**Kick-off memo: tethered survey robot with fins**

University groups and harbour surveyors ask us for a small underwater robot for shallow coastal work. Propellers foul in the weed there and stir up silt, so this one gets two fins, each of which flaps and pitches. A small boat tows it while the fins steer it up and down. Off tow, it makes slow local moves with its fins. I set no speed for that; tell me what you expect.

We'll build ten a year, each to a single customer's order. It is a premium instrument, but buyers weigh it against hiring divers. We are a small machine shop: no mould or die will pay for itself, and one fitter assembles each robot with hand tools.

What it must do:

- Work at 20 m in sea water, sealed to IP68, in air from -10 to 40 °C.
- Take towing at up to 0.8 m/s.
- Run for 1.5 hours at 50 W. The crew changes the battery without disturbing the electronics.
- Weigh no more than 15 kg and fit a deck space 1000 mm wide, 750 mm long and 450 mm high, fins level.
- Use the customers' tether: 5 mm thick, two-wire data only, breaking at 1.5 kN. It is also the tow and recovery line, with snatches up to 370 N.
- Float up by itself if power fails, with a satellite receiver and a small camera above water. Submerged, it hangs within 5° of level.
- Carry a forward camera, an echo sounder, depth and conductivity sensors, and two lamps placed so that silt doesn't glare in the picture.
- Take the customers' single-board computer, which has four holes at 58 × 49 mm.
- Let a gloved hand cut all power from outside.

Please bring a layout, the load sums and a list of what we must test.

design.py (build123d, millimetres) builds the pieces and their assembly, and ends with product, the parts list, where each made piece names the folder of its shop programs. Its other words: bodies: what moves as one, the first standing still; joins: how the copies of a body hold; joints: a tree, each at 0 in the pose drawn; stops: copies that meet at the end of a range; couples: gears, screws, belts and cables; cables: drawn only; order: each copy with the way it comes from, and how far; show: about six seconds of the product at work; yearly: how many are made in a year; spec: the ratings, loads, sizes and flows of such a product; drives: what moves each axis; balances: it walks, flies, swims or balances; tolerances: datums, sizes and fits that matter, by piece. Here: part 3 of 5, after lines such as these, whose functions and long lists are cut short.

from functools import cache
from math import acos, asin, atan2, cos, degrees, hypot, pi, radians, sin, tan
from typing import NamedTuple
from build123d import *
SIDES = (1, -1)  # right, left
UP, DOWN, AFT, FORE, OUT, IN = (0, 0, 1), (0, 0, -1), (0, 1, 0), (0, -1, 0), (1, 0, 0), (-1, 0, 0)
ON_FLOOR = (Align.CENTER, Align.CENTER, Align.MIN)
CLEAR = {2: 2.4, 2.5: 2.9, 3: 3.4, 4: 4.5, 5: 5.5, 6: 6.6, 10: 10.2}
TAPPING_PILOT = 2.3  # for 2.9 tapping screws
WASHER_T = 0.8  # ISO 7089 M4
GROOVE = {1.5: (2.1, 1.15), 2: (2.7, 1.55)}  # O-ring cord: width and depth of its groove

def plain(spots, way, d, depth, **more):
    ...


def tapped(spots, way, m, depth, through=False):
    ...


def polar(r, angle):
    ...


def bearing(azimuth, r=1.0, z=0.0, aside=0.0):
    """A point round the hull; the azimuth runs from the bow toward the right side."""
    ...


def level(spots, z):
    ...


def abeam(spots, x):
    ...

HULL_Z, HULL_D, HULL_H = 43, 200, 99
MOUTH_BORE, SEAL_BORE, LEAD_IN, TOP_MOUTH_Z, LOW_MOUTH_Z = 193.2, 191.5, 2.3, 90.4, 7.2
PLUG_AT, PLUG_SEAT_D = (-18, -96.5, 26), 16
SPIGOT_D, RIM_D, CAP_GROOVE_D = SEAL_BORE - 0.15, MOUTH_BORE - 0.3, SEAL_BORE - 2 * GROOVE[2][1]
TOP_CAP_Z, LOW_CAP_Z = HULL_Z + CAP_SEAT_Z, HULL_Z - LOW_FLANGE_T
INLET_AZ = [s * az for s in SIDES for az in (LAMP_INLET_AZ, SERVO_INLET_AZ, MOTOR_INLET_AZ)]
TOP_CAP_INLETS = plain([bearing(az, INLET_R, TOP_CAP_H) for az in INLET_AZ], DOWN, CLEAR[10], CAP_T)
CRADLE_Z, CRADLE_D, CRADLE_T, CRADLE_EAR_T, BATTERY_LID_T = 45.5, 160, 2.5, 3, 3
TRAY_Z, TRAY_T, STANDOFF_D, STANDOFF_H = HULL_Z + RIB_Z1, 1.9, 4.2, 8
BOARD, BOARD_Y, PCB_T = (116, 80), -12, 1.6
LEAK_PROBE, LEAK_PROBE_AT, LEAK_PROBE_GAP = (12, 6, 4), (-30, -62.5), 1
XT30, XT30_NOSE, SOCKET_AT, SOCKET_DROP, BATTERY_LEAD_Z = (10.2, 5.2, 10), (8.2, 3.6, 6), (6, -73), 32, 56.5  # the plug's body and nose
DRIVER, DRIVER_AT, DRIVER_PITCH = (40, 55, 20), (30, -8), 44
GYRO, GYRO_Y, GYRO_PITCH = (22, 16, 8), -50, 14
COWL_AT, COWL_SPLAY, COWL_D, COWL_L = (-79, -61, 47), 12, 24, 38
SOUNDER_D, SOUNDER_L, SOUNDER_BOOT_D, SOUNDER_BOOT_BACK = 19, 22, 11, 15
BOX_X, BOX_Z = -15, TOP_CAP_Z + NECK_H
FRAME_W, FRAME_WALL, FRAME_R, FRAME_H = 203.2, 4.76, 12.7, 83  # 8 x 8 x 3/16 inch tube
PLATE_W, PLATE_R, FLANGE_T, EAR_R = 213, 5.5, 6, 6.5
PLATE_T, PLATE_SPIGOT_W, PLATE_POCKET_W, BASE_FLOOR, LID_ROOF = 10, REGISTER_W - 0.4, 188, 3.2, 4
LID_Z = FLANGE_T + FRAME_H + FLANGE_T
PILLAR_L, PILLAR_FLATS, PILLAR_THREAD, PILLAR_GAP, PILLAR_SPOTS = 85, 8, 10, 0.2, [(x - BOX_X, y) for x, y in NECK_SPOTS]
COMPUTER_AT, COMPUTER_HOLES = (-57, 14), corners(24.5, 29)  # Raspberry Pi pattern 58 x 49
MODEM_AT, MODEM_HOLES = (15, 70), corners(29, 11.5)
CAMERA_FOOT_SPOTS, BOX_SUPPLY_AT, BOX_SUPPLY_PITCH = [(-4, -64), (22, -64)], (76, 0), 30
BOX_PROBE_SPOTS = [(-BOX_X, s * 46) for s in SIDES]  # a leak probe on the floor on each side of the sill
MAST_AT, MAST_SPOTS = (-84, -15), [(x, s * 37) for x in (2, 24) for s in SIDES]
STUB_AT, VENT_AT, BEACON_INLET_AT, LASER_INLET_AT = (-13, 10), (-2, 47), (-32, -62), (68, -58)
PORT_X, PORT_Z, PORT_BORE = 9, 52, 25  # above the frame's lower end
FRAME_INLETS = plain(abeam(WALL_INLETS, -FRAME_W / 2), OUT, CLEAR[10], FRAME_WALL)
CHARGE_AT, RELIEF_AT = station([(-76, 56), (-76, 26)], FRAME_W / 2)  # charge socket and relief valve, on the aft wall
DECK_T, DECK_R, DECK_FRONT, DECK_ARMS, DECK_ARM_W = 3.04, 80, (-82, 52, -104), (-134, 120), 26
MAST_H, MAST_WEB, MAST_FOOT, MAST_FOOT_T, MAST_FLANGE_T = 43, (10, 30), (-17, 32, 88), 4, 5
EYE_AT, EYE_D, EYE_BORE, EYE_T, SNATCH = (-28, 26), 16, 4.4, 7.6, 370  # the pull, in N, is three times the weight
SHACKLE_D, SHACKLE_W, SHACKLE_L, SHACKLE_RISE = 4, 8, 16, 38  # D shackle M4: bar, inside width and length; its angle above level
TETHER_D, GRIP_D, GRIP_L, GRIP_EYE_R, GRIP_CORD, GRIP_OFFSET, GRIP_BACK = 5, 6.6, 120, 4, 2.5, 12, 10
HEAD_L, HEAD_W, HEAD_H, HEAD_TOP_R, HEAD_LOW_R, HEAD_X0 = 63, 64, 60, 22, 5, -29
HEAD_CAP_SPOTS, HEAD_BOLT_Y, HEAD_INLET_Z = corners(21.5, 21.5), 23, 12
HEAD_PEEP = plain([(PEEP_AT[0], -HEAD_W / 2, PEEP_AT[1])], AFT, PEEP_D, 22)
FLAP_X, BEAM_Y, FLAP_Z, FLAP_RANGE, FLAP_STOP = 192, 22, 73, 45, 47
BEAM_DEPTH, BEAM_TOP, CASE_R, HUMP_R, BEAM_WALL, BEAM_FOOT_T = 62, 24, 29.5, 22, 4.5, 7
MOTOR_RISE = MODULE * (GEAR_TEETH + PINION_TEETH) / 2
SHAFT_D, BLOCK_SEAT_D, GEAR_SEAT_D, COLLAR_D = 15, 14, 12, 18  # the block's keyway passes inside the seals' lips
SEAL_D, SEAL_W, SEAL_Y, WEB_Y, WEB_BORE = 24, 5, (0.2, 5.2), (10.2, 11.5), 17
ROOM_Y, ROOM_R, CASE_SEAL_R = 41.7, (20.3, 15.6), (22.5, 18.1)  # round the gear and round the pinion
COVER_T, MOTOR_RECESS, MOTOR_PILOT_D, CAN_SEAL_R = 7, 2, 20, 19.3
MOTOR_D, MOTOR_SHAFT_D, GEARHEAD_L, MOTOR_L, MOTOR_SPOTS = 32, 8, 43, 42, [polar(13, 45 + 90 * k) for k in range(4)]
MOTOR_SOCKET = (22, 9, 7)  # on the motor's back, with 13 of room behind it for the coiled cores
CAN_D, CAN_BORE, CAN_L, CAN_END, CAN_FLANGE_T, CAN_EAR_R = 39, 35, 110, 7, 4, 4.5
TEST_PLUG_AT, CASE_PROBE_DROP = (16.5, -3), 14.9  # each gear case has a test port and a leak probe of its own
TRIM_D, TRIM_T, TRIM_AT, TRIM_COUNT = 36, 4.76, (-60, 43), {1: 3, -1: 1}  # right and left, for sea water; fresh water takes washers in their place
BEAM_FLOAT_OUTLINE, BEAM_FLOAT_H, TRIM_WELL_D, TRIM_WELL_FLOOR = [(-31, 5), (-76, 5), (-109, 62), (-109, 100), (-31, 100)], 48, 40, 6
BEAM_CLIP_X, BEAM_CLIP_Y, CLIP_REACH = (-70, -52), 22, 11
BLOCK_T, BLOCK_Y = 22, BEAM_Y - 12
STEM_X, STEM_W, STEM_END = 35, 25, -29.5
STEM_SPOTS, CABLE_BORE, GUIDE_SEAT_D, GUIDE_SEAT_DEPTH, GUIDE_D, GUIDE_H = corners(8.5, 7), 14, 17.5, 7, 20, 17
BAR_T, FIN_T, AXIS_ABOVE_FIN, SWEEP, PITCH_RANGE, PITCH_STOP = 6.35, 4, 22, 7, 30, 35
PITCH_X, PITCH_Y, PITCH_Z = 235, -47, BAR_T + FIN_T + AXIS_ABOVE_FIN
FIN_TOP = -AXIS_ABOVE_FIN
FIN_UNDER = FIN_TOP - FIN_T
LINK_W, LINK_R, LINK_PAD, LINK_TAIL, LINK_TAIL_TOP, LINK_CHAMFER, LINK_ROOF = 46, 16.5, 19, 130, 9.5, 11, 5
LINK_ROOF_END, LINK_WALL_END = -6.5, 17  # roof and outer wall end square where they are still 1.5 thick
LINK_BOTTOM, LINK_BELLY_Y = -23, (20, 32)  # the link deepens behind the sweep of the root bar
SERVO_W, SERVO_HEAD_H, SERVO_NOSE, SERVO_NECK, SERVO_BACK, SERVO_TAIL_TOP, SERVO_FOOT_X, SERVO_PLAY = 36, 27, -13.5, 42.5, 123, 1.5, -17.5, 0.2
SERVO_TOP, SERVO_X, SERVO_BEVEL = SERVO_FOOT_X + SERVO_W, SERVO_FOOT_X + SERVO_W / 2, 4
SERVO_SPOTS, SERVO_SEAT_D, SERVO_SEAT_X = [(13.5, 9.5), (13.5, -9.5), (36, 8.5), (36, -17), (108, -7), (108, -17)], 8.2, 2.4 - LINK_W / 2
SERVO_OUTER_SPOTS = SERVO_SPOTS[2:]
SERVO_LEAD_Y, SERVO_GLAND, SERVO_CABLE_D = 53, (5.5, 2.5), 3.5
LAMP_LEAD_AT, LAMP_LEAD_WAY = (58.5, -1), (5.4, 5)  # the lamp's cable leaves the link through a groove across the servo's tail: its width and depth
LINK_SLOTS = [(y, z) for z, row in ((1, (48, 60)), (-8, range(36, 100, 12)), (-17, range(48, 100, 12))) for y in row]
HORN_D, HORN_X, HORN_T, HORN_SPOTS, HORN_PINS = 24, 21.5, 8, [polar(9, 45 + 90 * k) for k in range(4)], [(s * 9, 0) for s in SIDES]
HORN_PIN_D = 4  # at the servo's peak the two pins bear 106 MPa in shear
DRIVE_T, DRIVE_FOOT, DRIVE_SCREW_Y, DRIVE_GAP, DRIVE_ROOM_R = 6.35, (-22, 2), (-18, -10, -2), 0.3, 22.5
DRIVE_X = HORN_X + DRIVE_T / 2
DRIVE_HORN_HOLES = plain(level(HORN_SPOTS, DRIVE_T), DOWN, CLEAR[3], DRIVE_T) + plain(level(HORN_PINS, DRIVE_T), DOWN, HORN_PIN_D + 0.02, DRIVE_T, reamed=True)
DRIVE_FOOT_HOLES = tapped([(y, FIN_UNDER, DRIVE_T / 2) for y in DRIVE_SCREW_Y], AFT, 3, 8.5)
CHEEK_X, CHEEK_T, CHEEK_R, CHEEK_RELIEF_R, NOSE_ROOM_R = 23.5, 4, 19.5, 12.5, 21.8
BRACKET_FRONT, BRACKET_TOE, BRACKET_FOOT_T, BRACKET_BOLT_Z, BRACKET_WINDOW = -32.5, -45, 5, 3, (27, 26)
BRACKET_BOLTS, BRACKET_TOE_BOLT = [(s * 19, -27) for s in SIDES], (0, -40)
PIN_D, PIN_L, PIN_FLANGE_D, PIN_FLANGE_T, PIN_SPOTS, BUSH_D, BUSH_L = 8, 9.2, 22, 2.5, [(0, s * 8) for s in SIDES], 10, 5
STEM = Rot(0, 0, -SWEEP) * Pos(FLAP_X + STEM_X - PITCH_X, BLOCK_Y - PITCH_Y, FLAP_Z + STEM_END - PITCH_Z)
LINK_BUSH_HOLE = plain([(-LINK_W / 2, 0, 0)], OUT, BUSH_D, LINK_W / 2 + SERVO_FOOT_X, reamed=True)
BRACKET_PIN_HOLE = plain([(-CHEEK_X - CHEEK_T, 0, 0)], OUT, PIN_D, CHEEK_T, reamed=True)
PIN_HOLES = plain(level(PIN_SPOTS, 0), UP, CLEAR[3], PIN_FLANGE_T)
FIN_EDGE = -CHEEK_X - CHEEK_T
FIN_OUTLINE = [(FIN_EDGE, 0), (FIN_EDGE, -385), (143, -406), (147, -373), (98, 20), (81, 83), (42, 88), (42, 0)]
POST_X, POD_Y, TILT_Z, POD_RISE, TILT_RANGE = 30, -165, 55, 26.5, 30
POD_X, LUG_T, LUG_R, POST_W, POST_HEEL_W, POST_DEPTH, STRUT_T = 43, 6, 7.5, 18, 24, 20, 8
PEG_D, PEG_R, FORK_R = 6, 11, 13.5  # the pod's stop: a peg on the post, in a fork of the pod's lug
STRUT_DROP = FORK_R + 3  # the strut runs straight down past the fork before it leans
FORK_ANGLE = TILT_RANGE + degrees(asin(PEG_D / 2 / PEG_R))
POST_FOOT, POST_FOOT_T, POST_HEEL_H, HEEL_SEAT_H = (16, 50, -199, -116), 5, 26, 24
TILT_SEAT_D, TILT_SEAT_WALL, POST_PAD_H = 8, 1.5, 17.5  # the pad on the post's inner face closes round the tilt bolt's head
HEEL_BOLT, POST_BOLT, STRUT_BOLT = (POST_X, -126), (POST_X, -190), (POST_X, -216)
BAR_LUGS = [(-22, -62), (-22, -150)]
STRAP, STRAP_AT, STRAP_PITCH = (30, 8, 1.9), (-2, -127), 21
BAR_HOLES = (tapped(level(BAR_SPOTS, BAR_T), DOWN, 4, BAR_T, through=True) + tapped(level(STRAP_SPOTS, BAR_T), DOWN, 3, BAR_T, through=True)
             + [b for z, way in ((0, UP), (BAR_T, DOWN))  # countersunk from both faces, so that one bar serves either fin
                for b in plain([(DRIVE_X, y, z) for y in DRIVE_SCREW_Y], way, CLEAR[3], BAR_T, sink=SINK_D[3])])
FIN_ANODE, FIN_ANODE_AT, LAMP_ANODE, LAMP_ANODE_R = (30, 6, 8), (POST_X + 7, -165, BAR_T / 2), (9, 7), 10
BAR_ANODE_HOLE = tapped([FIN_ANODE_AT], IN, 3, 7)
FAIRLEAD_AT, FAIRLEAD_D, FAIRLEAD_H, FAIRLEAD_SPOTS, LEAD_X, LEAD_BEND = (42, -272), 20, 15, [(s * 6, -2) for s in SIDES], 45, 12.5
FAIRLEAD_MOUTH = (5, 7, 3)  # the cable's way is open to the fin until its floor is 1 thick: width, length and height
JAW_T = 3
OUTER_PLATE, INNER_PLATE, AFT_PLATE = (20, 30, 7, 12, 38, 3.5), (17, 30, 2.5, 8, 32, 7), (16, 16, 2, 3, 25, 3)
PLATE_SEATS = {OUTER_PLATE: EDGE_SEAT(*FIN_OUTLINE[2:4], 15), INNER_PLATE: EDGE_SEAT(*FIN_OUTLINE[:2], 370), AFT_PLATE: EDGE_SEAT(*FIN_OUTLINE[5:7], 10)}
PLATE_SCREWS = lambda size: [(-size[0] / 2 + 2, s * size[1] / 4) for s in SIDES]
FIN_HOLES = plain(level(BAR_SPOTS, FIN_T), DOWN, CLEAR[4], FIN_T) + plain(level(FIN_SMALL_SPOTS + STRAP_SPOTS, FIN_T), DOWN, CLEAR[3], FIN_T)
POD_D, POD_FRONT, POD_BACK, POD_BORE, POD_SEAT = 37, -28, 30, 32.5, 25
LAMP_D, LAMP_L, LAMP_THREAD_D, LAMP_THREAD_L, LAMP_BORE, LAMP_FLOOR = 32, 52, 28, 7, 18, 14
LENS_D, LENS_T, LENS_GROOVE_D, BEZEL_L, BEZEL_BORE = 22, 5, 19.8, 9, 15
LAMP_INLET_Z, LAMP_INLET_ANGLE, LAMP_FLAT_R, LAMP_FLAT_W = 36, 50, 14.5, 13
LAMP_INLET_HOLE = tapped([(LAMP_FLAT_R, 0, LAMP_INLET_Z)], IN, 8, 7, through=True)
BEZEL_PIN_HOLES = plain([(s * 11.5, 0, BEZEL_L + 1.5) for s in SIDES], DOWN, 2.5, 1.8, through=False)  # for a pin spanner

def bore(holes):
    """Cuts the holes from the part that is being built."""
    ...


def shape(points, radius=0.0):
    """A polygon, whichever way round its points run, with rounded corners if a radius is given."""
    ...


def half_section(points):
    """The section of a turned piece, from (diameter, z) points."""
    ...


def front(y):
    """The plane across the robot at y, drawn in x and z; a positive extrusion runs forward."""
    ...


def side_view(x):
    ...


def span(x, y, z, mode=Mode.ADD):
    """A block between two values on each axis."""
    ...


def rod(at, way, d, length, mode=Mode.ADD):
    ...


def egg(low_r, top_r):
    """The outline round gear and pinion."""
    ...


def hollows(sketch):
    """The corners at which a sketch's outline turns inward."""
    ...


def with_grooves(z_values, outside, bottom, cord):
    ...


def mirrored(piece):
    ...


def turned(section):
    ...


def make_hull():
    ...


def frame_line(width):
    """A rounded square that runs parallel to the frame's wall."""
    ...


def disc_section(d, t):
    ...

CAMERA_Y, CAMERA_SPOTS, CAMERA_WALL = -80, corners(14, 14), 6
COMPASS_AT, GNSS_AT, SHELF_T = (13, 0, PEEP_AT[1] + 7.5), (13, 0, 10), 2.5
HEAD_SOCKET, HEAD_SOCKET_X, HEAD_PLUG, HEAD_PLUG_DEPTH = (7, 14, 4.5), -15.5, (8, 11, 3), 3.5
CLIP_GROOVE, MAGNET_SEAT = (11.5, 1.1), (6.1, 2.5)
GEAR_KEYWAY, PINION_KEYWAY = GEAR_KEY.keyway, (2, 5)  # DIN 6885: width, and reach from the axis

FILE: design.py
GUIDE_OUTSIDE = [(GUIDE_SEAT_D - 0.8, 0.5 - GUIDE_SEAT_DEPTH), (GUIDE_SEAT_D - 0.3, 1.3 - GUIDE_SEAT_DEPTH), (GUIDE_SEAT_D - 0.3, 0), (GUIDE_D, 0),
                 (GUIDE_D, GUIDE_H - 0.5), (GUIDE_D - 1, GUIDE_H)]
GUIDE_INSIDE = [(CABLE_BORE + 3.5, GUIDE_H), (CABLE_BORE + 1.2, GUIDE_H - 1.8), (CABLE_BORE, GUIDE_H - 5), (CABLE_BORE, 0.5 - GUIDE_SEAT_DEPTH)]


@cache
def make_cable_guide():
    return turned(GUIDE_OUTSIDE + GUIDE_INSIDE)


# ---- Link, fin and pod

def sector(inner, outer, half_angle):
    with BuildSketch(mode=Mode.PRIVATE) as s:
        Circle(outer)
        Circle(inner, mode=Mode.SUBTRACT)
        add(shape([(0, 0), polar(3 * outer, -half_angle), polar(3 * outer, half_angle)]), mode=Mode.INTERSECT)
    return s.sketch


STOP_LUG_ANGLE = 20


@cache
def make_right_link():
    half, bay, outer, low = LINK_W / 2, SERVO_HEAD_H / 2 + SERVO_PLAY, SERVO_TOP + SERVO_PLAY, LINK_BOTTOM - 1
    with BuildPart() as p:
        with BuildSketch(side_view(0)) as s:
            add(shape([(-LINK_R, -LINK_R), (LINK_BELLY_Y[0], -LINK_R), (LINK_BELLY_Y[1], LINK_BOTTOM), (LINK_TAIL, LINK_BOTTOM), (LINK_TAIL, LINK_PAD),
                       (43, LINK_PAD), (33, LINK_R), (-LINK_R, LINK_R)]))
            fillet(s.vertices().group_by(Axis.X)[0], LINK_R - 0.01)
        extrude(amount=half, both=True)
        with BuildSketch(front(0)):
            add(shape([(-half, low), (half, low), (half, LINK_PAD - 9), (half - 6, LINK_PAD + 1), (6 - half, LINK_PAD + 1), (-half, LINK_PAD - 9)], 2))
        extrude(amount=LINK_TAIL + 1, both=True, mode=Mode.INTERSECT)
        with BuildSketch(side_view(0)):
            with Locations((0, (LINK_TAIL_TOP + LINK_BOTTOM) / 2)):
                RectangleRounded(2 * LINK_TAIL, LINK_TAIL_TOP - LINK_BOTTOM + 0.6, 12)
            Rectangle(2 * LINK_TAIL - 96, 4 * LINK_PAD)
        extrude(amount=LINK_W, both=True, mode=Mode.INTERSECT)
        with Locations(STEM):  # the stem's socket, and room under the beam
            span((-STEM_W / 2 - 0.2, STEM_W / 2 + 0.2), (-BLOCK_T / 2 - 0.2, BLOCK_T), (0, 20), Mode.SUBTRACT)
            span((-LINK_W, LINK_W), (BLOCK_T / 2, LINK_TAIL), (LINK_TAIL_TOP - STEM.position.Z, 20), Mode.SUBTRACT)
        with BuildSketch(front(70)):
            add(shape([(-half - 1, LINK_TAIL_TOP - LINK_CHAMFER - 1), (-half + LINK_CHAMFER + 11, LINK_TAIL_TOP + 11), (-half - 1, LINK_TAIL_TOP + 11)]))
        extrude(amount=-LINK_TAIL, mode=Mode.SUBTRACT)
        # the servo's bay is open from below, with room for the horn and the drive cheek
        span((SERVO_FOOT_X, outer), (-LINK_R, SERVO_NECK + SERVO_PLAY), (low, bay), Mode.SUBTRACT)
        span((SERVO_FOOT_X, outer), (SERVO_NECK, 70), (low, LINK_ROOF), Mode.SUBTRACT)
        with BuildSketch(front(70)):
            add(shape([(SERVO_FOOT_X, low), (outer, low), (outer, LINK_ROOF), (-11, LINK_ROOF), (SERVO_FOOT_X, -1.5)]))
        extrude(amount=70 - SERVO_BACK - 0.5, mode=Mode.SUBTRACT)
        span((SERVO_TOP, half), (-LINK_R, HORN_D / 2 + 0.5), (low, bay), Mode.SUBTRACT)
        rod((HORN_X - 0.5, 0, 0), OUT, 2 * DRIVE_ROOM_R, half, Mode.SUBTRACT)
        span((SERVO_FOOT_X, half), (-LINK_R, LINK_ROOF_END), (0, LINK_R), Mode.SUBTRACT)
        span((HORN_X - 0.5, half), (0, LINK_WALL_END), (low, 0), Mode.SUBTRACT)
        with Locations(STEM):
            bore(plain(level(STEM_SPOTS, 0), DOWN, CLEAR[4], 8) + plain([(0, 0, 0)], DOWN, CABLE_BORE, 8))
        bore(plain(abeam(SERVO_SPOTS, SERVO_SEAT_X), IN, SERVO_SEAT_D, half, through=False))
        bore(plain(abeam(SERVO_SPOTS, SERVO_SEAT_X), OUT, CLEAR[4], SERVO_FOOT_X - SERVO_SEAT_X) + LINK_BUSH_HOLE
             + plain(abeam(SERVO_OUTER_SPOTS, half), IN, CLEAR[4], half - SERVO_TOP))
        extrude(side_view(-half) * sector(CHEEK_RELIEF_R + 0.5, 25, STOP_LUG_ANGLE), amount=-CHEEK_T - 0.5)
        with BuildSketch(side_view(half)):
            with Locations(LAMP_LEAD_AT):
                SlotOverall(13, 6.5)
        extrude(amount=SERVO_TOP - half, mode=Mode.SUBTRACT)
        with BuildSketch(side_view(-half)):  # these slots let the water at the servo
            with Locations(LINK_SLOTS):
                SlotOverall(7, 3.5)
        extrude(amount=half + SERVO_FOOT_X, mode=Mode.SUBTRACT)
    return p.part


@cache
def make_left_link():
    return mirrored(make_right_link())


def arch(y, width, top, radius):
    with BuildSketch(front(y), mode=Mode.PRIVATE) as s:
        with Locations((0, (top + FIN_TOP) / 2)):
            Rectangle(width, top - FIN_TOP)
        fillet(s.vertices().group_by(Axis.Y)[-1], radius)
    return s.sketch


@cache
def make_right_bracket():
    wide, waist = CHEEK_X + CHEEK_T, -12
    with BuildPart() as p:
        loft([arch(BRACKET_FRONT, 2 * wide - 6, 15, 17), arch(waist, 2 * wide, CHEEK_R - 1, 3)], ruled=True)
        with BuildSketch(side_view(0)):
            Circle(CHEEK_R)
            add(shape([(waist, FIN_TOP), (0, FIN_TOP), (0, CHEEK_R - 1), (waist, CHEEK_R - 1)]))
            add(sector(CHEEK_RELIEF_R, 2 * CHEEK_R, STOP_LUG_ANGLE + PITCH_STOP), mode=Mode.SUBTRACT)
        extrude(amount=wide, both=True)
        with BuildSketch(Plane.XY.offset(FIN_TOP)):
            with Locations((0, BRACKET_FRONT)):
                RectangleRounded(2 * wide - 8, 14, 2)
            with Locations(BRACKET_TOE_BOLT):
                Circle(BRACKET_TOE_BOLT[1] - BRACKET_TOE + 1)
        extrude(amount=BRACKET_FOOT_T)
        rod((-CHEEK_X, 0, 0), OUT, 2 * NOSE_ROOM_R, 2 * CHEEK_X, Mode.SUBTRACT)
        span((-CHEEK_X, CHEEK_X), (waist - 2, 2 * CHEEK_R), (-15, 2 * CHEEK_R), Mode.SUBTRACT)
        span((-CHEEK_X, CHEEK_X), (-9, 2 * CHEEK_R), (FIN_TOP, 0), Mode.SUBTRACT)
        with BuildSketch(front(BRACKET_FRONT)):
            with Locations((0, -2)):
                Ellipse(BRACKET_WINDOW[0] / 2, BRACKET_WINDOW[1] / 2)
        extrude(amount=-18, mode=Mode.SUBTRACT)
        for at in level(BRACKET_BOLTS, BRACKET_BOLT_Z):
            rod(at, UP, 7.5, CHEEK_R, Mode.SUBTRACT)
        bore(plain(level(BRACKET_BOLTS, BRACKET_BOLT_Z), DOWN, CLEAR[4], BRACKET_BOLT_Z - FIN_TOP)
             + plain(level([BRACKET_TOE_BOLT], FIN_TOP), UP, CLEAR[4], BRACKET_FOOT_T))
        span((HORN_X - DRIVE_GAP, wide), (DRIVE_FOOT[0] - DRIVE_GAP, 2 * CHEEK_R), (FIN_TOP, 2 * CHEEK_R), Mode.SUBTRACT)  # the drive cheek's place
        with BuildSketch(front(BRACKET_FRONT)):  # grooves round the window's outer side
            with Locations((0, -2)):
                with PolarLocations(19, 4, -30, 100):
                    SlotOverall(7, 1.6)
        extrude(amount=-0.7, mode=Mode.SUBTRACT)
        bore(plain(abeam(PIN_SPOTS, -wide), OUT, 4, CHEEK_T) + BRACKET_PIN_HOLE)
    return p.part


@cache
def make_left_bracket():
    return mirrored(make_right_bracket())


@cache
def make_drive_cheek():
    """Drawn as seen from the side, about the pitch axis; it serves either fin."""
    fore, aft = DRIVE_FOOT
    with BuildPart() as p:
        with BuildSketch() as s:
            add(shape([(aft, 0), (aft, FIN_UNDER), (fore, FIN_UNDER), (fore, 6), polar(CHEEK_R, 132)]))
            Circle(CHEEK_R)
            fillet(hollows(s.sketch_local), 3.3)
        extrude(amount=DRIVE_T)
        bore(DRIVE_HORN_HOLES + DRIVE_FOOT_HOLES)
    return p.part


PIN_OUTSIDE = [(PIN_FLANGE_D - 0.6, 0), (PIN_FLANGE_D, 0.3), (PIN_FLANGE_D, PIN_FLANGE_T), (PIN_D - 0.04, PIN_FLANGE_T),
               (PIN_D - 0.04, PIN_FLANGE_T + PIN_L - 0.5), (PIN_D - 1.04, PIN_FLANGE_T + PIN_L)]

@cache
def make_pivot_pin():
    with BuildPart() as p:
        revolve(half_section([(0, 0)] + PIN_OUTSIDE + [(0, PIN_FLANGE_T + PIN_L)]), Axis.Z)
        bore(PIN_HOLES)
    return p.part


@cache
def make_fin():
    with BuildPart() as p:
        with BuildSketch() as s:
            add(shape(FIN_OUTLINE))
            fillet(hollows(s.sketch_local), 3.3)
            with Locations((DRIVE_X, 0)):
                SlotCenterToCenter(2 * (DRIVE_GAP - DRIVE_FOOT[0]), DRIVE_T + 2 * DRIVE_GAP, rotation=90, mode=Mode.SUBTRACT)
        extrude(amount=FIN_T)
        bore(FIN_HOLES)
    return p.part


@cache
def make_root_bar():
    (x, fore), (_, aft) = BAR_LUGS[1], BAR_LUGS[0]
    with BuildPart() as p:
        with BuildSketch() as s:
            add(shape([(FIN_EDGE + 1, -18), (FIN_EDGE + 1, fore - 7), (POST_X - 7, fore - 7), (POST_X - 7, STRUT_BOLT[1] - 7), (POST_X + 7, STRUT_BOLT[1] - 7),
                       (POST_X + 7, -100), (DRIVE_X + 7, DRIVE_FOOT[1] + 2), (DRIVE_X - 7, DRIVE_FOOT[1] + 2), (DRIVE_X - 14, -18)], 4))
            with Locations((x - 2, fore), (x - 2, aft)):
                RectangleRounded(20, 22, 4)
            add(shape([(x + 7, -49), (x + 7, STRAP_AT[1] + 5), (POST_X - 7, STRAP_AT[1] + 5), (POST_X - 7, -100), (POST_X - 12, -49)], 6), mode=Mode.SUBTRACT)
            add(shape([(x + 7, STRAP_AT[1] - 5), (x + 7, fore + 2), (POST_X - 7, fore + 2), (POST_X - 7, STRAP_AT[1] - 5)], 6), mode=Mode.SUBTRACT)
        extrude(amount=BAR_T)
        bore(BAR_HOLES + BAR_ANODE_HOLE)
    return p.part


@cache
def make_fin_strap():
    with BuildPart() as p:
        with BuildSketch():
            RectangleRounded(*STRAP[:2], 2)
            with GridLocations(STRAP_PITCH, 0, 2, 1):
                Circle(CLEAR[3] / 2, mode=Mode.SUBTRACT)
        extrude(amount=STRAP[2])
    return p.part


def corner_plate(size):
    """Origin: on the fin's top, at its edge, with x leading off the fin."""
    width, length, tip_w, tip_l, height, tip_in = size
    lip = 2.5
    with BuildPart() as p:
        with BuildSketch(Plane.XY.offset(3)) as foot:
            with Locations((lip - width / 2, 0)):
                RectangleRounded(width, length, 1.5)
        with BuildSketch(Plane.XY.offset(height)):
            with Locations((lip - tip_in, 0)):
                RectangleRounded(tip_w, tip_l, 0.8)
        loft()
        extrude(foot.sketch, amount=-3 - FIN_T - JAW_T)
        span((-width, 0.2), (-length, length), (-FIN_T - 0.2, 0), Mode.SUBTRACT)
        bore(plain(level(PLATE_SCREWS(size), -FIN_T), DOWN, CLEAR[3], JAW_T) + plain(level(PLATE_SCREWS(size), 0), UP, TAPPING_PILOT, 7, through=False))
    return p.part


@cache
def make_outer_plate():
    return corner_plate(OUTER_PLATE)


@cache
def make_inner_plate():
    return corner_plate(INNER_PLATE)


@cache
def make_aft_plate():
    return corner_plate(AFT_PLATE)


POST_FACE, STRUT_FACE, TILT_BOLT_X = POD_X - LUG_T / 2, POD_X + LUG_T / 2, POD_X - LUG_T / 2 - 12


@cache
def make_right_post():
    x0, x1, y0, y1 = POST_FOOT
    half, heel = POST_DEPTH / 2, [(y1 - 2, FIN_TOP), (y1 - 2, FIN_TOP + POST_HEEL_H - 6), (y1 - 8, FIN_TOP + POST_HEEL_H)]
    with BuildPart() as p:
        span((x0, x1), (y0, y1), (FIN_TOP, FIN_TOP + POST_FOOT_T))
        fillet(p.edges().filter_by(Axis.Z), 3)
        with BuildSketch(side_view(POST_FACE)) as s:
            add(shape([(POD_Y - half - 4, FIN_TOP), *heel, (POD_Y + half + 6, FIN_TOP + POST_HEEL_H), (POD_Y + half, FIN_TOP + POST_HEEL_H + 12),
                       (POD_Y + half, TILT_Z - 3), (POD_Y - half, TILT_Z - 3), (POD_Y - half, FIN_TOP + 20)]))
            with Locations((POD_Y, TILT_Z - 3)):
                Circle(half)
        extrude(amount=-POST_W)
        with BuildSketch(side_view(POST_FACE)):
            add(shape([(POD_Y + half, FIN_TOP), *heel, (POD_Y + half, FIN_TOP + POST_HEEL_H)]))
        extrude(amount=-POST_HEEL_W)
        with BuildSketch(side_view(POST_FACE - POST_W)):
            with Locations((POD_Y, TILT_Z + TILT_SEAT_D / 2 + TILT_SEAT_WALL - POST_PAD_H / 2)):
                RectangleRounded(POST_DEPTH - 4, POST_PAD_H, 5)
        extrude(amount=-2)
        rod((POST_FACE, POD_Y, TILT_Z - PEG_R), OUT, PEG_D, LUG_T - 1)
        span((POST_FACE, x1), (y1 - 26, y1 - 6), (FIN_TOP, FIN_TOP + 10))
        span((LEAD_X - 2.5, LEAD_X + 2.5), (y0, y1), (FIN_TOP, FIN_TOP + 4.6), Mode.SUBTRACT)
        span((LEAD_X - 2.5, x1), (y0, y1 - 26), (FIN_TOP, FIN_TOP + POST_FOOT_T), Mode.SUBTRACT)
        span((LEAD_X - 2.5, x1), (y1 - 6, y1), (FIN_TOP, FIN_TOP + POST_FOOT_T), Mode.SUBTRACT)
        for at, seat in ((HEEL_BOLT, HEEL_SEAT_H), (POST_BOLT, POST_FOOT_T)):
            rod((*at, FIN_TOP + seat), UP, 10, POST_HEEL_H, Mode.SUBTRACT)
            bore(plain([(*at, FIN_TOP)], UP, CLEAR[4], seat))
        rod((TILT_BOLT_X, POD_Y, TILT_Z), IN, TILT_SEAT_D, POST_W, Mode.SUBTRACT)
        bore(plain([(POST_FACE, POD_Y, TILT_Z)], IN, 4.3, POST_W))
    return p.part


@cache
def make_left_post():
    return mirrored(make_right_post())


@cache
def make_right_strut():
    x, y = STRUT_BOLT
    with BuildPart() as p:
        span((x - 6, x + 6), (y - 6, y + 16), (FIN_TOP, FIN_TOP + POST_FOOT_T))
        fillet(p.edges().filter_by(Axis.Z), 2.5)
        with BuildSketch(Plane.XY.offset(FIN_TOP + POST_FOOT_T)):
            with Locations((x, y + 11)):
                RectangleRounded(10, 9, 1.5)
        with BuildSketch(Plane.XY.offset(TILT_Z - STRUT_DROP)):
            with Locations((STRUT_FACE + STRUT_T / 2, POD_Y - 10)):
                RectangleRounded(STRUT_T, 9, 1.5)
        loft()
        with BuildSketch(side_view(STRUT_FACE)):
            with Locations((POD_Y, TILT_Z)):
                Circle(LUG_R - 0.5)
            add(shape([(POD_Y - 14.5, TILT_Z - STRUT_DROP), (POD_Y - 5.5, TILT_Z - STRUT_DROP), (POD_Y + 3, TILT_Z - 4), (POD_Y - 6, TILT_Z + 2)]))
        extrude(amount=STRUT_T)
        bore(plain([(x, y, FIN_TOP)], UP, CLEAR[4], POST_FOOT_T) + plain([(STRUT_FACE, POD_Y, TILT_Z)], OUT, 4.3, STRUT_T))
    return p.part


@cache
def make_left_strut():
    return mirrored(make_right_strut())


@cache
def make_fairlead():
    with BuildPart() as p:
        Cylinder(FAIRLEAD_D / 2, FAIRLEAD_H, align=ON_FLOOR)
        fillet(p.edges().sort_by(Axis.Z)[-1], 4)
        with Locations(Pos(0, FAIRLEAD_D / 2, 2.2 + LEAD_BEND) * Rot(0, 90, 0)):
            Torus(LEAD_BEND, 2.8, mode=Mode.SUBTRACT)
        with Locations((0, FAIRLEAD_D / 2)):
            Box(*FAIRLEAD_MOUTH, align=(Align.CENTER, Align.MAX, Align.MIN), mode=Mode.SUBTRACT)
        bore(plain(level(FAIRLEAD_SPOTS, 0), UP, TAPPING_PILOT, 10, through=False))
    return p.part


@cache
def make_pod_shell():
    """Origin: on the tilt axis."""
    with BuildPart() as p:
        rod((0, POD_BACK, POD_RISE), FORE, POD_D, POD_BACK - POD_FRONT)
        fillet(p.edges().sort_by(Axis.Y)[-1], 7)
        fillet(p.edges().sort_by(Axis.Y)[0], 1.2)
        with BuildSketch(side_view(0)):
            Circle(LUG_R)
            add(shape([(0, 0), polar(FORK_R, FORK_ANGLE - 90), (FORK_R, -2), (FORK_R, 10), (-FORK_R, 10), (-FORK_R, -2), polar(FORK_R, -FORK_ANGLE - 90)]))
        extrude(amount=LUG_T / 2, both=True)
        with BuildSketch(Plane.XY.offset(POD_RISE + POD_D / 2 + 1.5)):
            with Locations((0, POD_FRONT + 12)):
                SlotOverall(12, 6, rotation=90)
        extrude(amount=-3)
        rod((0, POD_FRONT, POD_RISE), AFT, POD_BORE, POD_SEAT - POD_FRONT, Mode.SUBTRACT)
        for s in SIDES:
            rod((0, POD_SEAT - LAMP_INLET_Z, POD_RISE), (s * sin(radians(LAMP_INLET_ANGLE)), 0, -cos(radians(LAMP_INLET_ANGLE))), LAMP_FLAT_W + 0.5,
                POD_D / 2 + 1, Mode.SUBTRACT)
            x, z = polar(LAMP_ANODE_R, s * LAMP_INLET_ANGLE - 90)
            rod((x, POD_BACK, POD_RISE + z), FORE, LAMP_ANODE[0] + 0.6, POD_BACK - POD_SEAT, Mode.SUBTRACT)
        bore(plain([(0, POD_BACK, POD_RISE)], FORE, CLEAR[4], POD_BACK - POD_SEAT) + plain([(-LUG_T / 2, 0, 0)], OUT, 4.3, LUG_T))
    return p.part


LAMP_NOSE = LAMP_L - LAMP_THREAD_L
LAMP_OUTSIDE = [(LAMP_D - 1, 0), (LAMP_D, 0.5), (LAMP_D, LAMP_NOSE), (LAMP_THREAD_D - 1.6, LAMP_NOSE), (LAMP_THREAD_D - 1.6, LAMP_NOSE + 1.5),
                (LAMP_THREAD_D, LAMP_NOSE + 1.5), (LAMP_THREAD_D, LAMP_L - 0.7), (LAMP_THREAD_D - 1.4, LAMP_L)]
LAMP_INSIDE = [(LENS_D + 0.7, LAMP_L), (LENS_D + 0.1, LAMP_L - 0.8), (LENS_D + 0.1, LAMP_L - LENS_T), (LAMP_BORE, LAMP_L - LENS_T), (LAMP_BORE, LAMP_FLOOR),
               (0, LAMP_FLOOR)]
LAMP_BACK_HOLE = tapped([(0, 0, 0)], UP, 4, 8.5)
LAMP_ANODE_HOLE = tapped([(LAMP_ANODE_R, 0, 0)], UP, 3, 8)


@cache
def make_lamp_body():
    with BuildPart() as p:
        revolve(half_section([(0, 0)] + LAMP_OUTSIDE + LAMP_INSIDE), Axis.Z)
        span((LAMP_FLAT_R, LAMP_D), (-LAMP_D, LAMP_D), (LAMP_INLET_Z - LAMP_FLAT_W / 2, LAMP_INLET_Z + LAMP_FLAT_W / 2), Mode.SUBTRACT)
        bore(LAMP_INLET_HOLE + LAMP_BACK_HOLE + LAMP_ANODE_HOLE)
    return p.part


BEZEL_OUTSIDE = [(LAMP_D, 0), (LAMP_D, BEZEL_L + 0.5), (LAMP_D - 2, BEZEL_L + 1.5)]
BEZEL_INSIDE = [(LAMP_THREAD_D, 0), (LAMP_THREAD_D, LAMP_THREAD_L - 1.4), (LAMP_THREAD_D + 0.4, LAMP_THREAD_L - 1.4),
                (LAMP_THREAD_D + 0.4, LAMP_THREAD_L + 0.1), (BEZEL_BORE, LAMP_THREAD_L + 0.1), (BEZEL_BORE, BEZEL_L + 1.5)]


@cache
def make_bezel():
    with BuildPart() as p:
        revolve(half_section(BEZEL_OUTSIDE + BEZEL_INSIDE[::-1]), Axis.Z)
        bore(BEZEL_PIN_HOLES)
    return p.part


LENS_GROOVE_Z = (LENS_T - GROOVE[1.5][0]) / 2


@cache
def make_lens():
    edge = disc_section(LENS_D, LENS_T)
    return turned(edge[:3] + with_grooves([LENS_GROOVE_Z], LENS_D, LENS_GROOVE_D, 1.5) + edge[3:])


# ---- Bought parts, modelled simply

HEADS = {2: (3.8, 1.5), 2.5: (4.5, 2), 3: (5.5, 2.5), 4: (7, 3), 5: (8.5, 4), 6: (10, 5)}  # ISO 4762: head and key


def screw(section, key, top, socket):
    with BuildPart() as p:
        revolve(half_section(section), Axis.Z)
        with BuildSketch(Plane.XY.offset(top)):
            RegularPolygon(key / 2, 6, major_radius=False)
        extrude(amount=-socket, mode=Mode.SUBTRACT)
    return p.part


def shank(m, length):
    return [(0, -length), (0.77 * m, -length), (m, 0.12 * m - length)]


@cache
def make_cap_screw(m, length):
    head, key = HEADS[m]
    return screw(shank(m, length) + [(m, 0), (head, 0), (head, 0.9 * m), (0.9 * head, m), (0, m)], key, m, 0.55 * m)


@cache
def make_button_screw(m, length):
    return screw(shank(m, length) + [(m, 0), (1.9 * m, 0), (1.9 * m, 0.08 * m), (1.72 * m, 0.22 * m), (0.85 * m, 0.55 * m), (0, 0.55 * m)], HEADS[m][1] - 0.5,
                 0.55 * m, 0.35 * m)


@cache
def make_sunk_screw(m, length):
    return screw(shank(m, length) + [(m, -0.62 * m), (2.24 * m, 0), (0, 0)], HEADS[m][1] - 0.5, 0, 0.4 * m)


@cache
def make_set_screw(m, length):
    return screw(shank(m, length) + [(m, 0), (0, 0)], m / 2, 0, 0.4 * m)


@cache
def make_tapping_screw(d, length):
    with BuildPart() as p:
        revolve(half_section([(0, -length), (0.2 * d, -length), (d, 0.8 * d - length), (d, 0), (1.9 * d, 0), (1.9 * d, 0.48 * d), (1.24 * d, 0.83 * d),
                              (0, 0.83 * d)]), Axis.Z)
        with BuildSketch(Plane.XY.offset(0.83 * d)):
            Rectangle(d, 0.25 * d)
            Rectangle(0.25 * d, d)
        extrude(amount=-0.45 * d, mode=Mode.SUBTRACT)
    return p.part


@cache
def make_nut(m, flats, height, collar=0.0):
    with BuildPart() as p:
        with BuildSketch():
            RegularPolygon(flats / 2, 6, major_radius=False)
        extrude(amount=height)
        if collar:
            rod((0, 0, height), UP, 0.92 * flats, collar)
        rod((0, 0, 0), UP, m, height + collar, Mode.SUBTRACT)
    return p.part


@cache
def make_sleeve(inside, outside, length):
    return turned([(inside, 0), (outside, 0), (outside, length), (inside, length)])


@cache
def make_insert():
    return turned([(3, 0), (3, -4), (4, -4), (4, 0)])


@cache
def make_pin(d, length):
    return turned(disc_section(d, length))


@cache
def make_o_ring(middle_r, cord):
    with BuildPart() as p:
        Torus(middle_r, cord / 2)
    return p.part


def laid_ring(outline, cord):
    """An O-ring as it lies in a groove that isn't round."""
    track = outline.faces()[0].outer_wire()
    with BuildPart() as p:
        with BuildSketch(Plane(track @ 0, z_dir=track % 0)):
            Circle(cord / 2)
        sweep(path=track)
    return p.part


@cache
def make_frame_seal():
    """Stretched by 2 per cent, it hugs its groove's inner wall and stays in the lid."""
    return laid_ring(frame_line(FRAME_W - FRAME_WALL - GROOVE[2][0] + 2), 2)


@cache
def make_case_seal():
    return laid_ring(egg(*CASE_SEAL_R), 1.5)


@cache
def make_lip_seal():
    return turned([(SEAL_D, 0), (SEAL_D, SEAL_W), (SHAFT_D + 1, SEAL_W), (SHAFT_D, 1.5), (SHAFT_D, 0.8), (SHAFT_D + 2, 0.5), (SHAFT_D + 3, SEAL_W - 1.5),
                   (SEAL_D - 3, SEAL_W - 1.5), (SEAL_D - 3, 0)])


@cache
def make_shaft_key(key):
    with BuildPart() as p:
        with BuildSketch(side_view(key.d / 2 - key.depth)):
            SlotOverall(key.length, key.width, rotation=90)
        extrude(amount=key.width)
    return p.part


@cache
def make_circlip():
    with BuildPart() as p:
        with BuildSketch():
            with Locations((0.4, 0)):
                Circle(7.5)
            with Locations((-7, 0)):
                RectangleRounded(4.2, 8, 1.5)
            Circle(CLIP_GROOVE[0] / 2, mode=Mode.SUBTRACT)
            with Locations((-7, 0)):
                Rectangle(8, 1.5, mode=Mode.SUBTRACT)
            with Locations((-7.3, 2.3), (-7.3, -2.3)):
                Circle(0.85, mode=Mode.SUBTRACT)
        extrude(amount=1)
    return p.part


GEARMOTOR_HOLES = tapped(level(MOTOR_SPOTS, 0), UP, 3, 6.5)


@cache
def make_gearmotor():
    """Origin: on the gearhead's face, with z toward the motor."""
    with BuildPart() as p:
        revolve(half_section([(MOTOR_SHAFT_D + 0.2, -1.5), (MOTOR_PILOT_D, -1.5), (MOTOR_PILOT_D, 0), (MOTOR_D, 0), (MOTOR_D, GEARHEAD_L),
                              (MOTOR_D - 2, GEARHEAD_L), (MOTOR_D - 2, GEARHEAD_L + MOTOR_L),
                              (0, GEARHEAD_L + MOTOR_L), (0, 12.1), (MOTOR_SHAFT_D + 0.2, 12.1)]), Axis.Z)
        with Locations((0, 0, GEARHEAD_L + MOTOR_L)):
            Box(*MOTOR_SOCKET, align=ON_FLOOR)
        bore(GEARMOTOR_HOLES)
    return p.part


@cache
def make_gearmotor_shaft():
    with BuildPart() as p:
        revolve(half_section([(0, 12), (MOTOR_SHAFT_D, 12), (MOTOR_SHAFT_D, -20.5), (MOTOR_SHAFT_D - 1, -21), (0, -21)]), Axis.Z)
        span((3, PINION_KEYWAY[1] - 0.2), (-PINION_KEYWAY[0] / 2, PINION_KEYWAY[0] / 2), (-19, -7))
    return p.part


HORN_HOLES = tapped(abeam(HORN_SPOTS, HORN_X), IN, 3, 6.5)
SERVO_HOLES = [h for s in SIDES for h in tapped(abeam(SERVO_SPOTS, s * SERVO_W / 2), (-s, 0, 0), 4, 6.5)]


@cache
def make_servo():
    """Origin: on the pitch axis, in its middle plane."""
    head, half = SERVO_HEAD_H / 2, SERVO_W / 2
    with BuildPart() as p:
        with BuildSketch(side_view(0)):
            add(shape([(SERVO_NOSE, -head), (LINK_BELLY_Y[0] - 4, -head), (LINK_BELLY_Y[1], LINK_BOTTOM), (SERVO_BACK, LINK_BOTTOM), (SERVO_BACK, SERVO_TAIL_TOP),
                       (SERVO_NECK, SERVO_TAIL_TOP), (SERVO_NECK, head), (SERVO_NOSE, head)], 3))
        extrude(amount=half, both=True)
        with BuildSketch(front(LAMP_LEAD_AT[0])):
            for s in SIDES:
                add(shape([(s * half, SERVO_TAIL_TOP), (s * half, SERVO_TAIL_TOP - SERVO_BEVEL), (s * (half - SERVO_BEVEL), SERVO_TAIL_TOP)]))
        extrude(amount=-SERVO_BACK, mode=Mode.SUBTRACT)
        with Locations((0, LAMP_LEAD_AT[0], SERVO_TAIL_TOP)):
            Box(SERVO_W, LAMP_LEAD_WAY[0], 2 * LAMP_LEAD_WAY[1], mode=Mode.SUBTRACT)
        rod((0, SERVO_LEAD_Y, SERVO_TAIL_TOP), UP, *SERVO_GLAND)
        for s in SIDES:
            rod((s * (HORN_X - SERVO_X), 0, 0), (-s, 0, 0), HORN_D + 0.1, HORN_T + 0.1, Mode.SUBTRACT)
            rod((s * (HORN_X - SERVO_X), 0, 0), (-s, 0, 0), 10.1, HORN_T + 12.1, Mode.SUBTRACT)
        bore(SERVO_HOLES)
    return p.part


@cache
def make_servo_horn():
    with BuildPart() as p:
        rod((HORN_X, 0, 0), IN, HORN_D, HORN_T)
        rod((HORN_X, 0, 0), IN, 10, HORN_T + 12)
        for at in abeam(HORN_PINS, HORN_X):
            rod(at, OUT, HORN_PIN_D, 5)
        bore(HORN_HOLES)
    return p.part


@cache
def make_pillar():
    with BuildPart() as p:
        with BuildSketch():
            RegularPolygon(PILLAR_FLATS / 2, 6, major_radius=False)
        extrude(amount=PILLAR_L)
        revolve(half_section(shank(5, PILLAR_THREAD) + [(5, 0), (0, 0)]), Axis.Z)
    return p.part


LONG_THREAD, SHORT_THREAD = 11, 7
# elbows: the outlet's height above the seat, its diameter and its reach.  In the small one a cable of 2.5 turns whole, on a radius of 8.
# In the large one the jacket ends in the moulded boot, where 13 of it is bonded, and the potted cores, a bundle of 4 at most, turn on a radius of 13
SMALL_ELBOW, LARGE_ELBOW = (6.5, 9, 15), (11, 13, 26)


@cache
def make_elbow(thread, size=LARGE_ELBOW):
    """An M10 penetrator with its own face seal; the cable leaves along +x."""
    rise, outlet_d, reach = size
    top = rise + outlet_d / 2 + 1
    with BuildPart() as p:
        revolve(half_section([(0, -thread), (10, -thread), (10, 0), (17, 0), (17, top - 2), (14, top), (0, top)]), Axis.Z)
        rod((0, 0, rise), OUT, outlet_d, reach)
    return p.part


@cache
def make_plug(m, thread, *steps):
    """A threaded fitting; steps are the diameters and heights above its seat."""
    return turned([(0, -thread), (m, -thread), (m, 0), (steps[0][0], 0), *steps, (0, steps[-1][1])])


PLUG_OUTLET, SMALL_INLET_H, LAMP_CABLE_D = (-28, -7, 10), 8, 4
SMALL_INLET, LAMP_GLAND_THREAD, LAMP_GLAND_H = ((9, 6), (7, SMALL_INLET_H)), 5.5, 10


@cache
def make_lamp_penetrator():
    """Its hexagon stands clear of the pod's shell."""
    with BuildPart() as p:
        add(make_plug(8, LAMP_GLAND_THREAD, (12, 4), (8, 4), (8, LAMP_GLAND_H)))
        with BuildSketch(Plane.XY.offset(4)):
            RegularPolygon(5, 6, major_radius=False)
        extrude(amount=4.5)
        rod((0, 0, -LAMP_GLAND_THREAD), UP, LAMP_CABLE_D + 0.2, LAMP_GLAND_THREAD + LAMP_GLAND_H, Mode.SUBTRACT)
    return p.part


@cache
def make_hull_connector():
    with BuildPart() as p:
        add(make_plug(10, 12, (15.5, 4), (22, 4), (22, 14), (18, 16)))
        rod(PLUG_OUTLET, OUT, 8, -PLUG_OUTLET[0])
    return p.part


@cache
def make_sounder():
    with BuildPart() as p:
        rod((0, -COWL_L, 0), AFT, SOUNDER_D, SOUNDER_L)
        rod((0, SOUNDER_BOOT_BACK - COWL_L, 0), DOWN, 6.2, COWL_D / 2 + 2)
        rod((0, SOUNDER_BOOT_BACK - COWL_L, -COWL_D / 2 - 0.5), DOWN, SOUNDER_BOOT_D, 11)
    return p.part


@cache
def make_unit(size, holes=()):
    """A cased unit that stands on z = 0."""
    with BuildPart() as p:
        Box(*size, align=ON_FLOOR)
        fillet(p.edges().filter_by(Axis.Z), min(size) / 6)
        if holes:
            bore(holes)
    return p.part


@cache
def make_battery_socket():
    """Amass XT30; origin: the middle of its mouth."""
    with BuildPart() as p:
        add(make_unit(XT30))
        Box(*XT30_NOSE, align=ON_FLOOR, mode=Mode.SUBTRACT)
    return p.part


@cache
def make_battery_plug():
    with BuildPart() as p:
        with Locations((0, 0, -XT30[2])):
            add(make_unit(XT30))
        Box(XT30_NOSE[0] + 0.04, XT30_NOSE[1] + 0.04, XT30_NOSE[2] - 0.5, align=ON_FLOOR)
    return p.part


@cache
def make_head_socket():
    """Origin: the middle of its mouth, which faces -x."""
    length, width, height = HEAD_SOCKET
    with BuildPart() as p:
        span((0, length), (-width / 2, width / 2), (GNSS_AT[2] - HEAD_INLET_Z, GNSS_AT[2] - HEAD_INLET_Z + height))
        Box(2 * HEAD_PLUG_DEPTH, HEAD_PLUG[1] - 0.04, HEAD_PLUG[2] - 0.04, mode=Mode.SUBTRACT)
    return p.part


@cache
def make_head_plug():
    with BuildPart() as p:
        with Locations((HEAD_PLUG_DEPTH - HEAD_PLUG[0] / 2, 0, 0)):
            Box(*HEAD_PLUG)
    return p.part


DRIVER_HOLES = tuple(tapped([(0, s * DRIVER_PITCH / 2, 0) for s in SIDES], UP, 3, 5.5))
GYRO_HOLES = tuple(tapped([(s * GYRO_PITCH / 2, 0, 0) for s in SIDES], UP, 3, 5.5))


def module(x, y, spots, hole, lumps):
    """A bought board with its larger parts."""
    with BuildPart() as p:
        span(x, y, (0, PCB_T))
        fillet(p.edges().filter_by(Axis.Z), 2)
        for lump_x, lump_y, height in lumps:
            span(lump_x, lump_y, (PCB_T, PCB_T + height))
        bore(plain(level(spots, 0), UP, hole, PCB_T))
    return p.part


@cache
def make_computer():
    return module((-28, 28), (-32.5, 52.5), COMPUTER_HOLES, 2.75,
                  [((-26, -10), (34, 54), 14), ((-7, 7), (37, 54), 16), ((11, 25), (37, 54), 16), ((-9, 6), (-11, 4), 6), ((22, 27), (-25, 25), 8.5)])


@cache
def make_modem():
    return module((-32.5, 32.5), (-15, 15), MODEM_HOLES, 2.75, [((-25, -4), (-8, 8), 13.5), ((14, 24), (-6, 6), 10)])


@cache
def make_box_supply():
    return module((-9, 9), (-20, 20), [(0, s * BOX_SUPPLY_PITCH / 2) for s in SIDES], 3.2, [((-8, 8), (-10, 10), 10)])


@cache
def make_camera():
    with BuildPart() as p:
        add(module((-17, 17), (-17, 17), CAMERA_SPOTS, 2.4, [((-8, 8), (-8, 8), 10)]))
        rod((0, 0, PCB_T), UP, 14, 22)
        rod((0, 0, PCB_T + 22), UP, 22, 5)
    return p.part


LED_NECK_D = 6


@cache
def make_led_module():
    """The cores are plugged onto its neck outside the lamp; a channel in its base lets it slide in past them."""
    length = LAMP_L - LENS_T - LAMP_FLOOR - 0.5
    with BuildPart() as p:
        revolve(half_section([(0, 0), (LAMP_BORE - 0.2, 0), (LAMP_BORE - 0.2, 14), (LED_NECK_D, 14), (LED_NECK_D, 24), (LAMP_BORE - 0.4, length - 1),
                              (LAMP_BORE - 0.4, length), (0, length)]), Axis.Z)
        span((LED_NECK_D / 2 + 1, LAMP_BORE), (-3, 3), (0, 14), Mode.SUBTRACT)
    return p.part


@cache
def make_anode(size, m):
    return make_unit(size, tuple(plain([(0, 0, 0)], UP, CLEAR[m], size[2])))


@cache
def make_knot():
    # three turns of line round the tether
    with BuildPart() as p:
        with BuildSketch(Plane.XZ):
            with Locations((5.5, -5), (7, 0), (5.5, 5)):
                Circle(3)
            with Locations((4, 0)):
                Rectangle(3, 10)
        revolve(axis=Axis.Z)
        rod((0, 0, -10), UP, TETHER_D + 0.4, 20, Mode.SUBTRACT)
    return p.part


@cache
def make_grip():
    """Origin: in its seized throat, with z along the tether and x toward its eye; the braid is drawn as a sleeve."""
    with BuildPart() as p:
        add(make_knot())
        rod((0, 0, 0), UP, GRIP_D, GRIP_L)
        neck = Vector(GRIP_OFFSET, 0, GRIP_EYE_R + 0.5 - GRIP_BACK)
        rod((0, 0, 0), neck, GRIP_CORD + 0.5, neck.length)
        with Locations(Plane((GRIP_OFFSET, 0, -GRIP_BACK), z_dir=OUT)):
            Torus(GRIP_EYE_R, GRIP_CORD / 2)
        rod((0, 0, -10), UP, TETHER_D + 0.4, GRIP_L + 10, Mode.SUBTRACT)
    return p.part


SHACKLE_R = (SHACKLE_W + SHACKLE_D) / 2
SHACKLE_REACH = SHACKLE_L + SHACKLE_D


@cache
def make_shackle():
    """Origin: the middle of its pin, which lies along z; the bow points along x."""
    with BuildPart() as p:
        with BuildLine(Plane.XZ) as bow:
            Line((0, -SHACKLE_R), (SHACKLE_REACH - SHACKLE_R, -SHACKLE_R))
            ThreePointArc((SHACKLE_REACH - SHACKLE_R, -SHACKLE_R), (SHACKLE_REACH, 0), (SHACKLE_REACH - SHACKLE_R, SHACKLE_R))
            Line((SHACKLE_REACH - SHACKLE_R, SHACKLE_R), (0, SHACKLE_R))
        with BuildSketch(Plane((0, 0, -SHACKLE_R), z_dir=OUT)):
            Circle(SHACKLE_D / 2 - 0.1)
        sweep(path=bow.wire())
        for s in SIDES:
            rod((0, 0, s * SHACKLE_W / 2), (0, 0, s), 2 * SHACKLE_D + 1, SHACKLE_D)
        bore(plain([(0, 0, SHACKLE_W / 2)], UP, SHACKLE_D + 0.2, SHACKLE_D) + plain([(0, 0, -SHACKLE_W / 2)], DOWN, SHACKLE_D, SHACKLE_D))
    return p.part


# ---- Where the pieces stand

def flip(v, side):
    x, y, z = Vector(v)
    return Vector(side * x, y, z)


def facing(at, way, side=1, x_dir=None):
    """A place with its z along way; on the left side it is mirrored."""
    return Plane(flip(at, side), x_dir=x_dir and flip(x_dir, side), z_dir=flip(way, side)).location


def heads(place, holes, grip, side=1):
    """Where the screws for these holes stand, above what they hold."""
    return [place * facing(Vector(h.at) - Vector(h.way) * grip, -Vector(h.way), side) for h in holes]


def ring_lift(cord):
    """How far an O-ring's middle lies below the face that has its groove."""
    return GROOVE[cord][1] / 2


def outlet(elbow, beyond=0, size=LARGE_ELBOW):
    rise, _, reach = size
    return (elbow * Pos(reach + beyond, 0, rise)).position


def midway(a, b, length):
    """The place of a piece of this length in the middle of the line from a to b."""
    return facing((a + b) / 2 - (b - a).normalized() * length / 2, b - a)


HULL, TOP_CAP, LOW_CAP, CRADLE, TRAY = (Pos(0, 0, z) for z in (HULL_Z, TOP_CAP_Z, LOW_CAP_Z, CRADLE_Z, TRAY_Z))
SOCKET = TRAY * Pos(*SOCKET_AT, -SOCKET_DROP)
BOX = Pos(BOX_X, 0, BOX_Z)
FRAME, LID, DECK = BOX * Pos(0, 0, FLANGE_T), BOX * Pos(0, 0, LID_Z), Pos(0, 0, BOX_Z - DECK_T)
BOX_PROBES = [BOX * Pos(x, y, BASE_FLOOR) for x, y in BOX_PROBE_SPOTS]
FRONT_WALL = FRAME * facing((0, -FRAME_W / 2, 0), FORE, x_dir=OUT)
PORT = FRONT_WALL * Pos(PORT_X, PORT_Z)
CAMERA = BOX * facing((PORT_X, CAMERA_Y, FLANGE_T + PORT_Z), FORE, x_dir=OUT)
MAST = LID * Pos(MAST_AT)
HEAD = MAST * Pos(0, 0, MAST_H + HEAD_H / 2)
HEAD_CAP, PEEP = HEAD * facing((HEAD_X0, 0, 0), IN, x_dir=FORE), HEAD * facing(HEAD_PEEP[0].at, FORE, x_dir=OUT)
HEAD_MOUTH = HEAD * Pos(HEAD_SOCKET_X - HEAD_SOCKET[0] / 2, 0, HEAD_INLET_Z)
CONNECTOR = HULL * facing(PLUG_AT, FORE, x_dir=OUT)
CAP_ELBOWS = [TOP_CAP * facing(h.at, UP, x_dir=bearing(az)) for h, az in zip(TOP_CAP_INLETS, INLET_AZ)]
WALL_ELBOWS = [FRAME * facing(h.at, IN, x_dir=way) for h, way in zip(FRAME_INLETS, (UP, UP, DOWN))]
CHARGE_SOCKET, RELIEF_VALVE = (FRAME * facing(at, AFT, x_dir=OUT) for at in (CHARGE_AT, RELIEF_AT))
LID_ELBOWS = [LID * facing((*at, 0), UP, x_dir=way) for at, way in ((BEACON_INLET_AT, IN), (LASER_INLET_AT, FORE))]
TRAY_UNDER = lambda x, y: TRAY * facing((x, y, 0), DOWN, x_dir=OUT)
SHOULDER = lambda s: Pos(s * FLAP_X, BEAM_Y, FLAP_Z)
ON_SHAFT = lambda s, y: SHOULDER(s) * facing((0, y, 0), AFT, s, OUT)
ON_MOTOR = lambda s, y: SHOULDER(s) * facing((0, y, MOTOR_RISE), AFT, x_dir=IN)

COVER = lambda s: SHOULDER(s) * facing((0, BEAM_DEPTH, 0), AFT, x_dir=IN)
CAN = lambda s: ON_MOTOR(s, BEAM_DEPTH + COVER_T)
CAN_ELBOW = lambda s: CAN(s) * facing((0, 0, CAN_L), UP, x_dir=FORE)
MOTOR = lambda s: ON_MOTOR(s, BEAM_DEPTH + COVER_T - MOTOR_RECESS)
UNDER_ROOF = lambda s: SHOULDER(s) * Pos(0, 0, BEAM_TOP - BEAM_WALL)
TRIM = lambda s: UNDER_ROOF(s) * facing((*TRIM_AT, -TRIM_WELL_FLOOR), DOWN, s)
CASE_PROBE = lambda s: COVER(s) * facing((0, -CASE_PROBE_DROP, -LEAK_PROBE[1] / 2), FORE, x_dir=OUT)
BLOCK = lambda s: facing((FLAP_X, BLOCK_Y, FLAP_Z), UP, s, OUT)
WRIST = lambda s: Pos(s * PITCH_X, PITCH_Y, PITCH_Z) * Rot(0, 0, s * SWEEP)
TURNED_OVER = lambda s, z, t: WRIST(s) * Pos(0, 0, z + t / 2) * Rot(0, 90 - 90 * s, 0) * Pos(0, 0, -t / 2)
DRIVE_CHEEK = lambda s: WRIST(s) * side_view(s * DRIVE_X - DRIVE_T / 2).location
PIVOT_PIN = lambda s: WRIST(s) * facing((-CHEEK_X - CHEEK_T - PIN_FLANGE_T, 0, 0), OUT, s, AFT)
PLATE = lambda s, size: WRIST(s) * facing(PLATE_SEATS[size][0] + Vector(0, 0, FIN_TOP), UP, s, PLATE_SEATS[size][1])
POD = lambda s: WRIST(s) * Pos(s * POD_X, POD_Y, TILT_Z)
LAMP = lambda s: POD(s) * facing((0, POD_SEAT, POD_RISE), FORE, s, (sin(radians(LAMP_INLET_ANGLE)), 0, -cos(radians(LAMP_INLET_ANGLE))))
LAMP_INLET = lambda s: LAMP(s) * facing(LAMP_INLET_HOLE[0].at, OUT)
# the leads of lamp and servo drop from the top cap to the beam's roof, and lie side by side under its clips
ARM_ELBOWS = lambda s: CAP_ELBOWS[:3] if s > 0 else CAP_ELBOWS[3:]
CLIP_LINE, ROOF_LINE = BEAM_Y + BEAM_CLIP_Y - CLIP_REACH, FLAP_Z + BEAM_TOP + 2.2
LAMP_DROP = lambda s: (outlet(ARM_ELBOWS(s)[0], 17), flip((102, CLIP_LINE - 2.1, ROOF_LINE), s))
SERVO_DROP = lambda s: (outlet(ARM_ELBOWS(s)[1], 14), flip((99, 74, 112), s))
FIN_ANODE_SEAT = lambda s: TURNED_OVER(s, FIN_UNDER - BAR_T, BAR_T) * facing(FIN_ANODE_AT, OUT, x_dir=AFT)
LAMP_ANODE_SEAT = lambda s: LAMP(s) * facing(LAMP_ANODE_HOLE[0].at, DOWN)
FOOT_BOLTS = [BRACKET_TOE_BOLT, POST_BOLT, STRUT_BOLT]
NUT_4, NUT_10 = (4, 7, 3.2, 1.8), (10, 16, 5)
SHACKLE_WAY = Vector(-cos(radians(SHACKLE_RISE)), 0, sin(radians(SHACKLE_RISE)))
SHACKLE = MAST * facing((EYE_AT[0], 0, EYE_AT[1]), AFT, x_dir=SHACKLE_WAY)
GRIP_EYE, TETHER_SLOPE = SHACKLE.position + SHACKLE_WAY * SHACKLE_REACH, Vector(-110, 0, -62).normalized()
GRIP = facing(GRIP_EYE + Vector(0, -GRIP_OFFSET) + TETHER_SLOPE * (GRIP_BACK + 0.6), TETHER_SLOPE, x_dir=AFT)
TETHER_WAY = [GRIP.position + TETHER_SLOPE * (GRIP_L + 6), Vector(-343, -15, 203), Vector(-398, 0, 189), Vector(-450, 0, 275)]
KNOT = facing(TETHER_WAY[1] + (TETHER_WAY[2] - TETHER_WAY[1]) * 0.6, TETHER_WAY[2] - TETHER_WAY[1])
CAP_RING_R = (CAP_GROOVE_D + SEAL_BORE) / 4

if __name__ == "__main__":
    washer = make_sleeve(4.3, 9, WASHER_T)
    assembly = Compound(children=[
        HULL * make_hull(),  # Hull-1
